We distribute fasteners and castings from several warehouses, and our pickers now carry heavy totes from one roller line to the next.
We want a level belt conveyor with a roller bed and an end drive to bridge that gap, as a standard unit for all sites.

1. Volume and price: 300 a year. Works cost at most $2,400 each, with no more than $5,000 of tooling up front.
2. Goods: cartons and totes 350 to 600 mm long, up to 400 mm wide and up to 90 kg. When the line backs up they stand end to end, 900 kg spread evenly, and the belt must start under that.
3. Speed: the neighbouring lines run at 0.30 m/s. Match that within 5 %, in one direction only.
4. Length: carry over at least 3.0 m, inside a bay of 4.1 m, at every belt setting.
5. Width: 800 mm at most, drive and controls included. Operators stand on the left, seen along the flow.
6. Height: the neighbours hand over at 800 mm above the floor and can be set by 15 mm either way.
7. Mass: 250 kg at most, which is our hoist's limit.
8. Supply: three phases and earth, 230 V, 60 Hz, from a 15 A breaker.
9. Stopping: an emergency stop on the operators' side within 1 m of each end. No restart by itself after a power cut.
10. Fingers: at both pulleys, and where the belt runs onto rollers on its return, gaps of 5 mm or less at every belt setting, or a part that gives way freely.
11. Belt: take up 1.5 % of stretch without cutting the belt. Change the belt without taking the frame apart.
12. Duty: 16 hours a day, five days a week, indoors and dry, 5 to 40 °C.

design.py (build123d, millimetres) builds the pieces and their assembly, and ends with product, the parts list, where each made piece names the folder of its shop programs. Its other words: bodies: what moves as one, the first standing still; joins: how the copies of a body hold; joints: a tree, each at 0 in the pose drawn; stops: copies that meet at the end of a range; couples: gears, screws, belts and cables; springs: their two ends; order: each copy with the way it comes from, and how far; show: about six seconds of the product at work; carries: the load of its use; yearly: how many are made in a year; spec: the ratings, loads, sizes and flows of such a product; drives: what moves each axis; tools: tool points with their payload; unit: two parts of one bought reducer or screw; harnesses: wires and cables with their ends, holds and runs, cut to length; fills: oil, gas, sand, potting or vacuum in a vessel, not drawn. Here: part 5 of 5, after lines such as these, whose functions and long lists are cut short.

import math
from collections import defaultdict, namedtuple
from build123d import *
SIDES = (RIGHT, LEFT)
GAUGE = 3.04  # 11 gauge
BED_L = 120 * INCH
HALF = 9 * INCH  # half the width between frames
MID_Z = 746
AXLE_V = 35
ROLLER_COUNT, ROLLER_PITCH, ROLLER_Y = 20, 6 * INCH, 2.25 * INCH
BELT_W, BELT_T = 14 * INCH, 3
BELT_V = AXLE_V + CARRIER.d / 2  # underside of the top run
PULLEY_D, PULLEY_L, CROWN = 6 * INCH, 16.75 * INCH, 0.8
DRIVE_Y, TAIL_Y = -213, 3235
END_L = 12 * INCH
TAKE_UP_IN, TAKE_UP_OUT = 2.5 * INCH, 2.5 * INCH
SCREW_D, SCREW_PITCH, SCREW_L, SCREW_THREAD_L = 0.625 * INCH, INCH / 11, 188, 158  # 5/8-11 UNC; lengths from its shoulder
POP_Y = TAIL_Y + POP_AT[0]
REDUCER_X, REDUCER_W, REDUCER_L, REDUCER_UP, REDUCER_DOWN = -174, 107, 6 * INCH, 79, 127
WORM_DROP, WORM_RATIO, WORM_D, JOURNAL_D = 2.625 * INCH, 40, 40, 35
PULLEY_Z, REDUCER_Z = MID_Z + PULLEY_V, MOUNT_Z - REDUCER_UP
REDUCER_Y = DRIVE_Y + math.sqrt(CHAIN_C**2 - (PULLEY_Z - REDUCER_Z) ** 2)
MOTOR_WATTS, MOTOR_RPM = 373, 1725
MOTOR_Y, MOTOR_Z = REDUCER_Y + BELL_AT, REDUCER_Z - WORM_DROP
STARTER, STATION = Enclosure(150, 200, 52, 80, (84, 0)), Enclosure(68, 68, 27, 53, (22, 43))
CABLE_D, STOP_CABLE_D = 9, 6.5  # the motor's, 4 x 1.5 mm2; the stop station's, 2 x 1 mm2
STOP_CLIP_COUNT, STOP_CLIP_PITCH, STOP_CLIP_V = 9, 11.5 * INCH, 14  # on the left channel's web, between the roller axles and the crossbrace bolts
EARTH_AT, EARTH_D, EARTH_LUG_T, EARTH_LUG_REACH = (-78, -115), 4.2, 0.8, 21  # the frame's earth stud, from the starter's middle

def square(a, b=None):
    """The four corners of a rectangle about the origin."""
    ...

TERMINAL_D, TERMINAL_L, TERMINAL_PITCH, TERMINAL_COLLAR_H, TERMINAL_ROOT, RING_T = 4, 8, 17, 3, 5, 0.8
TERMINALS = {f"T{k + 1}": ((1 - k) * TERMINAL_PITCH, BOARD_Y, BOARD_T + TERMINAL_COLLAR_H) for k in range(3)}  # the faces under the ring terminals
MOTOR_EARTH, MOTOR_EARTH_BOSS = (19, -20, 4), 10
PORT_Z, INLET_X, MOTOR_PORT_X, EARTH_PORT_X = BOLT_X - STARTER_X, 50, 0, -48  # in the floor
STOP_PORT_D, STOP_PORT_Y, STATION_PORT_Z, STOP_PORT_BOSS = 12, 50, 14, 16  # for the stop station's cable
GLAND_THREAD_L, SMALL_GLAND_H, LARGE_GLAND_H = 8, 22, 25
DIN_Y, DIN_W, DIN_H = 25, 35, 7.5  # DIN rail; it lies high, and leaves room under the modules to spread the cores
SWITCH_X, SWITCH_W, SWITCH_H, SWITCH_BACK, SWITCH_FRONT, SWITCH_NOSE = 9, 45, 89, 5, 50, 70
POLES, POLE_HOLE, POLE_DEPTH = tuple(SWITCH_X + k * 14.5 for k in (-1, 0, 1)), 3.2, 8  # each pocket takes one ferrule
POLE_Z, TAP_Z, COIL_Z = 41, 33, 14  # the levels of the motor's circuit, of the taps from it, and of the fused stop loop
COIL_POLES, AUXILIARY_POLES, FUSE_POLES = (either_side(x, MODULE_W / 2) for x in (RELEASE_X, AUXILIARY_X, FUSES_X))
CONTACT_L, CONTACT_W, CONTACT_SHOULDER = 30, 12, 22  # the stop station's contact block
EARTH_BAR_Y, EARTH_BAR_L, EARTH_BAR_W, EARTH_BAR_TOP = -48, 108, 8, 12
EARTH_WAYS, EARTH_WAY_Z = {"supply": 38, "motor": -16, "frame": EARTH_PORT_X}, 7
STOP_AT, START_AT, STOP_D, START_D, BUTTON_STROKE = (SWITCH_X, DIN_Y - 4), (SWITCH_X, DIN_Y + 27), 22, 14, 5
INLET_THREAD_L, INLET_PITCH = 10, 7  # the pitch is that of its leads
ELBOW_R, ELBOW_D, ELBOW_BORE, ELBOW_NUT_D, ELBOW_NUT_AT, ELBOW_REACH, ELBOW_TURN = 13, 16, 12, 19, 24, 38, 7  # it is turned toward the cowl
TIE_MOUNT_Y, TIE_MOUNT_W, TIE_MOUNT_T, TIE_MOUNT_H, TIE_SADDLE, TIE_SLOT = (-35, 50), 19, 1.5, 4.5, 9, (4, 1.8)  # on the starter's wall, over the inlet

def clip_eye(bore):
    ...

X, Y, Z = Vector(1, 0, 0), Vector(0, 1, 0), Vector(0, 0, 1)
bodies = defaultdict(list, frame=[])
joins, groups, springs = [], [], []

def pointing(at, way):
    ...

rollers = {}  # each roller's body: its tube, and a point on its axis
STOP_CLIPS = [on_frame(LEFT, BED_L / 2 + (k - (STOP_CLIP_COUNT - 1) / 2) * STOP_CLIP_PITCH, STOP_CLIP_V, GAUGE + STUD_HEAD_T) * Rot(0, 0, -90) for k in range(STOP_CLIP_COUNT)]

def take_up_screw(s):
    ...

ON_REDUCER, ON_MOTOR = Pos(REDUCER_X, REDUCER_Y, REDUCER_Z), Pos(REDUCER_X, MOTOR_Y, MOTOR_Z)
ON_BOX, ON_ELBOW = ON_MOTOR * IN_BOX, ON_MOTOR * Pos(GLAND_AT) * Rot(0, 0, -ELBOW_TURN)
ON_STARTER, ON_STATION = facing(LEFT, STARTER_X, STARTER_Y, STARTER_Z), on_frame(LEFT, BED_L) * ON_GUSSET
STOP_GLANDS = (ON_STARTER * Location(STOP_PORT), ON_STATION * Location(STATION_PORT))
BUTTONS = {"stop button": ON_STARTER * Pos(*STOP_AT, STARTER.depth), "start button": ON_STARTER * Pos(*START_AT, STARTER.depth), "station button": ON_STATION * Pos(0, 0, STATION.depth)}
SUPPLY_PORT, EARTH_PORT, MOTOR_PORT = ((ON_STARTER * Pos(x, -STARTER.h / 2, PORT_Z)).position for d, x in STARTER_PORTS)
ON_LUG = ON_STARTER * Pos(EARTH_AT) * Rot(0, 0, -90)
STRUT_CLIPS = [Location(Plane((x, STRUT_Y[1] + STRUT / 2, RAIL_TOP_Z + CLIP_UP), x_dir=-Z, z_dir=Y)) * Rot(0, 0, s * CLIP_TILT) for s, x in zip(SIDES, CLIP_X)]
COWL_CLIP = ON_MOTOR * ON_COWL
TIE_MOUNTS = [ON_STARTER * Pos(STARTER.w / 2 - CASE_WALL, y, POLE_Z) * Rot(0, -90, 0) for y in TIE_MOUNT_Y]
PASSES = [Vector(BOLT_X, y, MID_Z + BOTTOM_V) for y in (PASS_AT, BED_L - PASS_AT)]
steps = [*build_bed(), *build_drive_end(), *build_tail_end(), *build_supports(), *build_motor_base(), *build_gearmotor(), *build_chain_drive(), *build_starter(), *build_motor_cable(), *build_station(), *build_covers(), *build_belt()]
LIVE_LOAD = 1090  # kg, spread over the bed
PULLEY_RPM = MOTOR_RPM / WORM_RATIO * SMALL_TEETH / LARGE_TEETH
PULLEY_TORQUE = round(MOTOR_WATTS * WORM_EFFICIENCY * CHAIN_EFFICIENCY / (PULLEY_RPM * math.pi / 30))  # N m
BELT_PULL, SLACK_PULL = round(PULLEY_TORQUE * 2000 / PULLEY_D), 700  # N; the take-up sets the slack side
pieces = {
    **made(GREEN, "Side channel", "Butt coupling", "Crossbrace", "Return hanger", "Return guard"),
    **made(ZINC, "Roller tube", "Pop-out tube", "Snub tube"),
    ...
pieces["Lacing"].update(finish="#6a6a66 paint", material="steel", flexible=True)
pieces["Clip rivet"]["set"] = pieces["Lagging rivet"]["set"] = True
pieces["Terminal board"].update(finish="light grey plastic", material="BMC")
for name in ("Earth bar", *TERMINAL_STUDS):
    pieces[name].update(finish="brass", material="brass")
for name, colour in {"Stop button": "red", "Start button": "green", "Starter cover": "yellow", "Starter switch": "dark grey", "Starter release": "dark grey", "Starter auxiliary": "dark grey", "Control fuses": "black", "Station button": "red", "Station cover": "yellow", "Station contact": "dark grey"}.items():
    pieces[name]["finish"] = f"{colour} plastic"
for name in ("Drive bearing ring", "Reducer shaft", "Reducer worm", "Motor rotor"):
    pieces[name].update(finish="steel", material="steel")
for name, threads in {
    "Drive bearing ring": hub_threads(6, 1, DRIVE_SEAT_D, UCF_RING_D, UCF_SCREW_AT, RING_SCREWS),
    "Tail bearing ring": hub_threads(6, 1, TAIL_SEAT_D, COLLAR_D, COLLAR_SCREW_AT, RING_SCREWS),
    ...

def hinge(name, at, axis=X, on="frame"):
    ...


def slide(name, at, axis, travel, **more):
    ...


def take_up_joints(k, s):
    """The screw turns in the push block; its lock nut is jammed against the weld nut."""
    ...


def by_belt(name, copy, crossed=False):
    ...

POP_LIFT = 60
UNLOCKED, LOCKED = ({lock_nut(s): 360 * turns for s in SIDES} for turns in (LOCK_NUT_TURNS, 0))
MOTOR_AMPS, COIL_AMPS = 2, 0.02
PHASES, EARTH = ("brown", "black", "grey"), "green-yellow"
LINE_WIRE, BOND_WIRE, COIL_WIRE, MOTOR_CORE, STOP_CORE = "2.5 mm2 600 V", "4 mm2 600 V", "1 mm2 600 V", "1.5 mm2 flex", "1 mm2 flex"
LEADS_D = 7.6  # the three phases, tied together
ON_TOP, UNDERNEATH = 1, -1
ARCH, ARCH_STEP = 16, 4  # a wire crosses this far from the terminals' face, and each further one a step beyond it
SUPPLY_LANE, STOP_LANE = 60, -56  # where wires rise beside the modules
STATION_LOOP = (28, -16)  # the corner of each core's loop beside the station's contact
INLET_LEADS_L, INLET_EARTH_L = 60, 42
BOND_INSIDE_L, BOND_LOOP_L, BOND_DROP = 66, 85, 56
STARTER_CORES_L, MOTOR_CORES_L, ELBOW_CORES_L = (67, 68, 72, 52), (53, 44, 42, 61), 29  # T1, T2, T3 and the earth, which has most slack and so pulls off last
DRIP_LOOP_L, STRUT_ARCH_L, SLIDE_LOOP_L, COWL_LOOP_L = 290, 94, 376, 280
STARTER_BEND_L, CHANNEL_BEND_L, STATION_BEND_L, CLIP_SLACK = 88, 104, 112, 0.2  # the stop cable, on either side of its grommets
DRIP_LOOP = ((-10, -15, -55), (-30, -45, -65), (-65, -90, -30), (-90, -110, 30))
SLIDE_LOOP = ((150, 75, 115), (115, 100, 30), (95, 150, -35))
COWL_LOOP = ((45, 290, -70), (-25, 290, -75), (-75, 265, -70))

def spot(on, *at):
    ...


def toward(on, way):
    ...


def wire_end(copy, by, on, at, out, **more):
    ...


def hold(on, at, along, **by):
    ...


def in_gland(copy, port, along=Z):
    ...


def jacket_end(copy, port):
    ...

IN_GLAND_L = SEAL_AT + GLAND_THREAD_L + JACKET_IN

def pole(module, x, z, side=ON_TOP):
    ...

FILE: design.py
def earth_way(name):
    return wire_end("Earth bar-1", "ferrule", ON_STARTER, (EARTH_WAYS[name], EARTH_BAR_Y - EARTH_BAR_W / 2, EARTH_WAY_Z), -Y)


def arch(*corners, tier=0, side=ON_TOP):
    """Over or under the modules; each corner is a place (x, z)."""
    return [spot(ON_STARTER, x, DIN_Y + side * (SWITCH_H / 2 + ARCH + tier * ARCH_STEP), z) for x, z in corners]


def dressed(start, corners, end):
    return {"via": [start, 0, *corners, end], "dressed": True}


def control_links():
    """Ahead of the fuses they are as thick as the supply; the orange ones stay live while the switch is off."""
    ends, runs, wires = {}, [], []

    def link(net, wire, first, last, tier=0, side=ON_TOP):
        """Each terminal is a module, its number, and its place x, z."""
        a, b = (f"{module} {number}" for module, number, x, z in (first, last))
        ends.update({name: pole(module, x, z, side) for name, (module, number, x, z) in ((a, first), (b, last))})
        runs.append(dressed(a, arch(first[2:], last[2:], tier=tier, side=side), b))
        wires.append([net, f"{a}.1", f"{b}.1", wire, COIL_AMPS])

    switch, auxiliary, fuses, release = "Starter switch", "Starter auxiliary", "Control fuses", "Starter release"
    link("L2", f"{LINE_WIRE} orange", (switch, "3", POLES[1], TAP_Z), (auxiliary, "13", AUXILIARY_POLES[1], TAP_Z))
    link("L3", f"{LINE_WIRE} orange", (switch, "5", POLES[2], TAP_Z), (auxiliary, "23", AUXILIARY_POLES[0], TAP_Z), tier=1)
    link("C1", f"{LINE_WIRE} red", (auxiliary, "14", AUXILIARY_POLES[1], TAP_Z), (fuses, "1", FUSE_POLES[1], COIL_Z), side=UNDERNEATH)
    link("C2", f"{LINE_WIRE} red", (auxiliary, "24", AUXILIARY_POLES[0], TAP_Z), (fuses, "3", FUSE_POLES[0], COIL_Z), side=UNDERNEATH)
    link("C3", f"{COIL_WIRE} red", (fuses, "2", FUSE_POLES[1], COIL_Z), (release, "D1", COIL_POLES[0], COIL_Z))
    return {"name": "Control links", "after": "Starter switch-1", "ends": ends, "runs": runs, "wires": wires}


def inlet_leads():
    """The inlet's own leads: the phases rise, tied to the wall, to the top of the switch, and the earth goes to the bar."""
    back = ON_STARTER * Pos(INLET_X, INLET_THREAD_L - STARTER.h / 2, PORT_Z)
    earth, *phases = [(x, 0, z) for x, z in sorted(square(INLET_PITCH))]
    ends = {
        "inlet": wire_end("Supply inlet-1", "lead", back, (0, 0, 0), Y, pins={f"L{k}": spot(back, at) for k, at in enumerate(phases, 1)}),
        "inlet earth": wire_end("Supply inlet-1", "lead", back, earth, Y),
        "bar": earth_way("supply"),
    }
    runs = [["inlet earth", INLET_EARTH_L, "bar"], ["inlet", INLET_LEADS_L, "tie 1", TIE_MOUNT_Y[1] - TIE_MOUNT_Y[0], "tie 2"]]
    wires = [["PE", "inlet earth.1", "bar.1", f"{LINE_WIRE} {EARTH}"]]
    for k, (x, colour) in enumerate(zip(POLES, PHASES), 1):
        terminal = f"Starter switch {2 * k - 1}"
        ends[terminal] = pole("Starter switch", x, POLE_Z)
        runs.append(dressed("tie 2", arch((SUPPLY_LANE, POLE_Z), (x, POLE_Z), tier=len(POLES) - k), terminal))
        wires.append([f"L{k}", f"inlet.L{k}", f"{terminal}.1", f"{LINE_WIRE} {colour}", MOTOR_AMPS])
    ties = {f"tie {k}": hold(seat, (0, 0, TIE_MOUNT_H + LEADS_D / 2), Y, tie=f"Tie mount-{k}") for k, seat in enumerate(TIE_MOUNTS, 1)}
    return {"name": "Inlet leads", "after": "Supply inlet-1", "ends": ends, "holds": ties, "runs": runs, "wires": wires}


def frame_bond():
    """From the lug on the bracket, in a loop, up through its own gland to the bar; its ferrule is crimped once it is threaded."""
    lug = wire_end("Starter bracket-1", "ring M6", ON_LUG, (EARTH_LUG_REACH, 0, EARTH_D / 2 + 1), X, drawn="Earth lug-1")
    lowest = spot(ON_STARTER, (EARTH_AT[0] + EARTH_PORT_X) / 2, -STARTER.h / 2 - BOND_DROP, PORT_Z / 2)
    return {
        "name": "Frame bond",
        "after": "Earth lug-1",
        "ends": {"bar": {**earth_way("frame"), "fitted_in_place": True}, "lug": lug},
        "holds": {"gland": in_gland("Earth gland-1", pointing(EARTH_PORT, -Z))},
        "runs": [["bar", BOND_INSIDE_L, "gland", BOND_LOOP_L, lowest, "lug"]],
        "wires": [["PE", "bar.1", "lug.1", f"{BOND_WIRE} {EARTH}"]],
    }


def motor_cable():
    """A drip loop under the starter, two clips on the rear strut, a free loop for the gearmotor's slide, a clip on the cowl, and round behind it to the terminal box."""
    port, grip, jacket = pointing(MOTOR_PORT, -Z), (ELBOW_NUT_AT + ELBOW_REACH) / 2, ELBOW_R + 1
    ends = {"starter jacket": jacket_end("Cable gland-1", port), "motor jacket": wire_end("Elbow gland-1", "strip", ON_ELBOW, (0, jacket, -ELBOW_R), -Y)}
    holds = {
        "gland": in_gland("Cable gland-1", port),
        **{f"clip {k}": hold(seat, clip_eye(CABLE_D), Y, by=f"Cable clip-{k}") for k, seat in enumerate([*STRUT_CLIPS, COWL_CLIP], 1)},
        "elbow": hold(ON_ELBOW, (0, grip, -ELBOW_R), -Y, by="Elbow gland-1"),
        "breakout": hold(ON_ELBOW, (0, 0, GLAND_THREAD_L), Z),
    }
    runs = [
        ["starter jacket", IN_GLAND_L, "gland", DRIP_LOOP_L, *[list(MOTOR_PORT + at) for at in DRIP_LOOP], "clip 2", STRUT_ARCH_L, "clip 1"],
        ["clip 1", SLIDE_LOOP_L, *[spot(ON_MOTOR, at) for at in SLIDE_LOOP], "clip 3"],
        ["clip 3", COWL_LOOP_L, *[spot(ON_MOTOR, at) for at in COWL_LOOP], "elbow", grip - jacket, "motor jacket", ELBOW_CORES_L, "breakout"],
    ]
    wires, cores = [], []

    def core(k, net, colour, terminal, stud, at, out, *amps):
        first, last = f"starter {net}", f"motor {net}"
        ends.update({first: terminal, last: wire_end(stud, f"ring M{TERMINAL_D}", ON_BOX, at, out, row=toward(ON_BOX, Z), fitted_in_place=True)})
        runs.extend([[first, STARTER_CORES_L[k], "starter jacket"], ["breakout", MOTOR_CORES_L[k], last]])
        wires.extend([net, a, b, f"{MOTOR_CORE} {colour}", *amps] for a, b in ((f"{first}.1", f"starter jacket.{net}"), (f"motor jacket.{net}", f"{last}.1")))
        cores.append([net, net, net, colour, *amps])

    for k, (net, at) in enumerate(TERMINALS.items()):
        core(k, net, PHASES[k], pole("Starter switch", POLES[k], POLE_Z, UNDERNEATH), f"Terminal {net}-1", at, -Y, MOTOR_AMPS)
    core(len(TERMINALS), "PE", EARTH, earth_way("motor"), "Motor case-1", MOTOR_EARTH, Y)
    cable = {"kind": "4x1.5 oil-resistant flexible cable 600 V", "d": CABLE_D, "from": "starter jacket", "to": "motor jacket", "cores": cores}
    return {"name": "Motor cable", "after": "Lock nut M6-6", "ends": ends, "holds": holds, "runs": runs, "cables": [cable], "wires": wires}


def stop_cable():
    """Up through a grommet into the left channel, along its web, and down through another to the stop station."""
    ends = {"starter jacket": jacket_end("Stop gland-1", STOP_GLANDS[0]), "station jacket": jacket_end("Stop gland-2", STOP_GLANDS[1])}
    holds = {
        "starter gland": in_gland("Stop gland-1", STOP_GLANDS[0]),
        **{f"clip {k}": hold(seat, clip_eye(STOP_CABLE_D), Y, by=f"Stop cable clip-{k}") for k, seat in enumerate(STOP_CLIPS, 1)},
        **{f"grommet {k}": hold(Pos(at), (0, 0, GAUGE / 2), way, by=f"Cable grommet-{k}") for k, (at, way) in enumerate(zip(PASSES, (Z, -Z)), 1)},
        "station gland": in_gland("Stop gland-2", STOP_GLANDS[1], -Z),
    }
    runs = [
        ["starter jacket", IN_GLAND_L, "starter gland", STARTER_BEND_L, "grommet 1", CHANNEL_BEND_L, "clip 1"],
        *[[f"clip {k}", STOP_CLIP_PITCH + CLIP_SLACK, f"clip {k + 1}"] for k in range(1, STOP_CLIP_COUNT)],
        [f"clip {STOP_CLIP_COUNT}", CHANNEL_BEND_L, "grommet 2", STATION_BEND_L, "station gland", IN_GLAND_L, "station jacket"],
    ]
    wires, cores = [], []

    def core(k, net, module, number, x, s):
        first, last, (wide, low) = f"{module} {number}", f"Station contact 1{k}", STATION_LOOP
        ends.update({first: pole(module, x, COIL_Z), last: wire_end("Station contact-1", "ferrule", ON_STATION, (s * CONTACT_L / 2, 0, STATION_PORT_Z), X * s)})
        runs.append(dressed(first, [*arch((x, COIL_Z), (STOP_LANE, PORT_Z), tier=k - 1), spot(ON_STARTER, STOP_LANE, STOP_PORT_Y, PORT_Z)], "starter jacket"))
        runs.append(dressed("station jacket", [spot(ON_STATION, *at, STATION_PORT_Z) for at in ((0, low), (s * wide, low), (s * wide, 0))], last))
        wires.extend([net, a, b, f"{STOP_CORE} red", COIL_AMPS] for a, b in ((f"{first}.1", f"starter jacket.{k}"), (f"station jacket.{k}", f"{last}.1")))
        cores.append([net, str(k), str(k), "red", COIL_AMPS])

    core(1, "C4", "Control fuses", "4", FUSE_POLES[0], -1)
    core(2, "C5", "Starter release", "D2", COIL_POLES[1], 1)
    cable = {"kind": "2x1 oil-resistant flexible cable 600 V", "d": STOP_CABLE_D, "from": "starter jacket", "to": "station jacket", "cores": cores}
    return {"name": "Stop cable", "after": "Cable grommet-1", "ends": ends, "holds": holds, "runs": runs, "cables": [cable], "wires": wires}


product = {
    "name": "Roller bed belt conveyor with end drive",
    "yearly": 300,
    "pieces": pieces,
    "bodies": dict(bodies),
    "joins": joins,
    # The supports' height and tilt, the snub and return rollers' skew, the jack screws and the chain's tension are settings that bolts and jam nuts lock; they stand here as set
    "joints": [
        hinge("drive pulley", (0, DRIVE_Y, PULLEY_Z)),
        hinge("reducer shaft", (REDUCER_X, REDUCER_Y, REDUCER_Z)),
        hinge("motor shaft", (REDUCER_X, MOTOR_Y, MOTOR_Z), Y),
        slide("take-up", (0, TAIL_Y, PULLEY_Z), Y, (-TAKE_UP_IN, TAKE_UP_OUT), after=UNLOCKED),
        *[joint for k, s in enumerate(SIDES, 1) for joint in take_up_joints(k, s)],
        hinge("tail pulley", (0, TAIL_Y, PULLEY_Z), on="take-up"),
        slide("pop-out axle", (0, POP_Y, MID_Z + AXLE_V), Z, (0, POP_LIFT), on="take-up", loose=True),
        *[hinge(name, at, on="pop-out axle" if name == "pop-out roller" else "frame") for name, (tube, at) in rollers.items()],
        *[slide(name, at.position, -X, (0, BUTTON_STROKE)) for name, at in BUTTONS.items()],
    ],
    "stops": [{"joint": "take-up", "at": at, "between": ["Packer-1", "Right take-up plate-1"]} for at in (-TAKE_UP_IN, TAKE_UP_OUT)],
    "couples": [
        {"follows": "reducer shaft", "drive": "drive pulley", "between": ["Small sprocket-1", "Large sprocket-1"], "belt": "Chain-1"},
        {"follows": "motor shaft", "drive": "reducer shaft", "ratio": WORM_RATIO, "between": ["Reducer worm-1", "Reducer shaft-1"], "unit": True},
        by_belt("tail pulley", "Tail shell-1"),
        *[by_belt(name, tube, crossed=name in ("return roller", "snub roller")) for name, (tube, at) in rollers.items() if name != "pop-out roller"],
        *[{"follows": take_up_screw(s), "drive": "take-up", "ratio": 360 / SCREW_PITCH, "between": [f"Take-up screw-{k}", f"Take-up weld nut-{k}"]} for k, s in enumerate(SIDES, 1)],
    ],
    "springs": springs,
    "drives": [{"joint": "drive pulley", "by": ["Motor case-1", "Motor rotor-1"], "rated": PULLEY_TORQUE, "peak": 2.5 * PULLEY_TORQUE, "speed": round(6 * PULLEY_RPM), "brake": False}],

    "tools": [{"on": "Belt-1", "at": [0, BED_L / 2, MID_Z + BELT_V + BELT_T], "payload_kg": LIVE_LOAD}],
    "carries": [{"on": ["Belt-1"], "newtons": round(9.81 * LIVE_LOAD)}],
    "fills": [{"in": "Reducer housing-1", "of": "mineral oil", "litres": 0.6}],
    # Supply: three phases and earth, 230 V, 60 Hz, 2 A, from a breaker of 15 A at most in the plant to the inlet under the starter.
    # Starter: the inlet's leads of 2.5 mm2 go to the top of the lockable switch, which has overload and short-circuit trips; its mushroom button opens all three phases.
    # Stop loop, 230 V, 0.02 A: second line terminal, early-make contact, fuse of 1 A, undervoltage coil, stop station, second fuse, second early-make contact, third line terminal. Both legs are dead while the switch is off or tripped.
    # Undervoltage release: it trips the switch when that loop loses its voltage, so that the belt doesn't restart after a power cut.
    # Stop station at the tail: its normally closed contact is reached by a cable of 2 x 1 mm2 inside the left channel. The button, a cut cable or a blown fuse trips the switch; the plastic case needs no earth.
    # The phases are connected so that the top run travels toward the drive; an end drive and its guards serve that way only.
    # Motor: 373 W, 2 A, direct on line, by a cable of 4 x 1.5 mm2 from the bottom of the switch to the terminal box.
    # Earth: the inlet's earth goes to the starter's bar; from there the cable's green-yellow core leads to the motor's earth stud, and a wire of 4 mm2 to the bolt on the plated bracket, whose serrated nuts bond it to the frame.
    "harnesses": [control_links(), inlet_leads(), frame_bond(), motor_cable(), stop_cable()],
    "order": groups + steps,
    "show": [
        {"move": {"start button": BUTTON_STROKE}, "seconds": 0.2},
        {"move": {"start button": 0}, "seconds": 0.1},
        {"move": {"drive pulley": 720}, "seconds": 3.4, "steady": True},
        {"move": {"station button": BUTTON_STROKE}, "seconds": 0.2},
        {"move": {"pop-out axle": POP_LIFT, **UNLOCKED}, "seconds": 0.5},
        {"move": {"take-up": -TAKE_UP_IN}, "seconds": 0.8},
        {"move": {"take-up": 0}, "seconds": 0.8},
        {"move": {"pop-out axle": 0, **LOCKED}, "seconds": 0.5},
    ],
    "spec": {
        "size": [BED_L + 2 * END_L, None, None],
        "grams": 205000,  # an estimate, without oil
        "volts": 230,
        "watts": MOTOR_WATTS,
        "work": [{"drive": take_up_screw(s), "by": "hand", "out": "take-up", "travel": TAKE_UP_IN + TAKE_UP_OUT, "newtons": SLACK_PULL} for s in SIDES],  # each screw moves its own side
        "loads": [
            {"joint": "drive pulley", "newton_metres": PULLEY_TORQUE},
            {"on": "Lagging-1", "newtons": BELT_PULL + 2 * SLACK_PULL, "way": list(Y), "at": [0, DRIVE_Y - PULLEY_D / 2, PULLEY_Z]},
            {"on": "Roller tube-10", "newtons": round(9.81 * LIVE_LOAD / ROLLER_COUNT), "way": list(-Z), "at": [0, ROLLER_Y + 9 * ROLLER_PITCH, MID_Z + BELT_V]},
            {"on": "Tail shell-1", "newtons": 2 * SLACK_PULL, "way": list(-Y), "at": [0, TAIL_Y + PULLEY_D / 2, PULLEY_Z]},
        ],
        "mates": [["Motor case-1", "NEMA 56C motor"], ["Reducer housing-1", "NEMA 56C input"], ["Roller axle-1", "hex roller"], ["Side channel-1", "roller frame", [-HALF, ROLLER_Y, MID_Z + AXLE_V], list(X)], ["Right drive plate-1", "UCF 207 frame"]],
    },
}
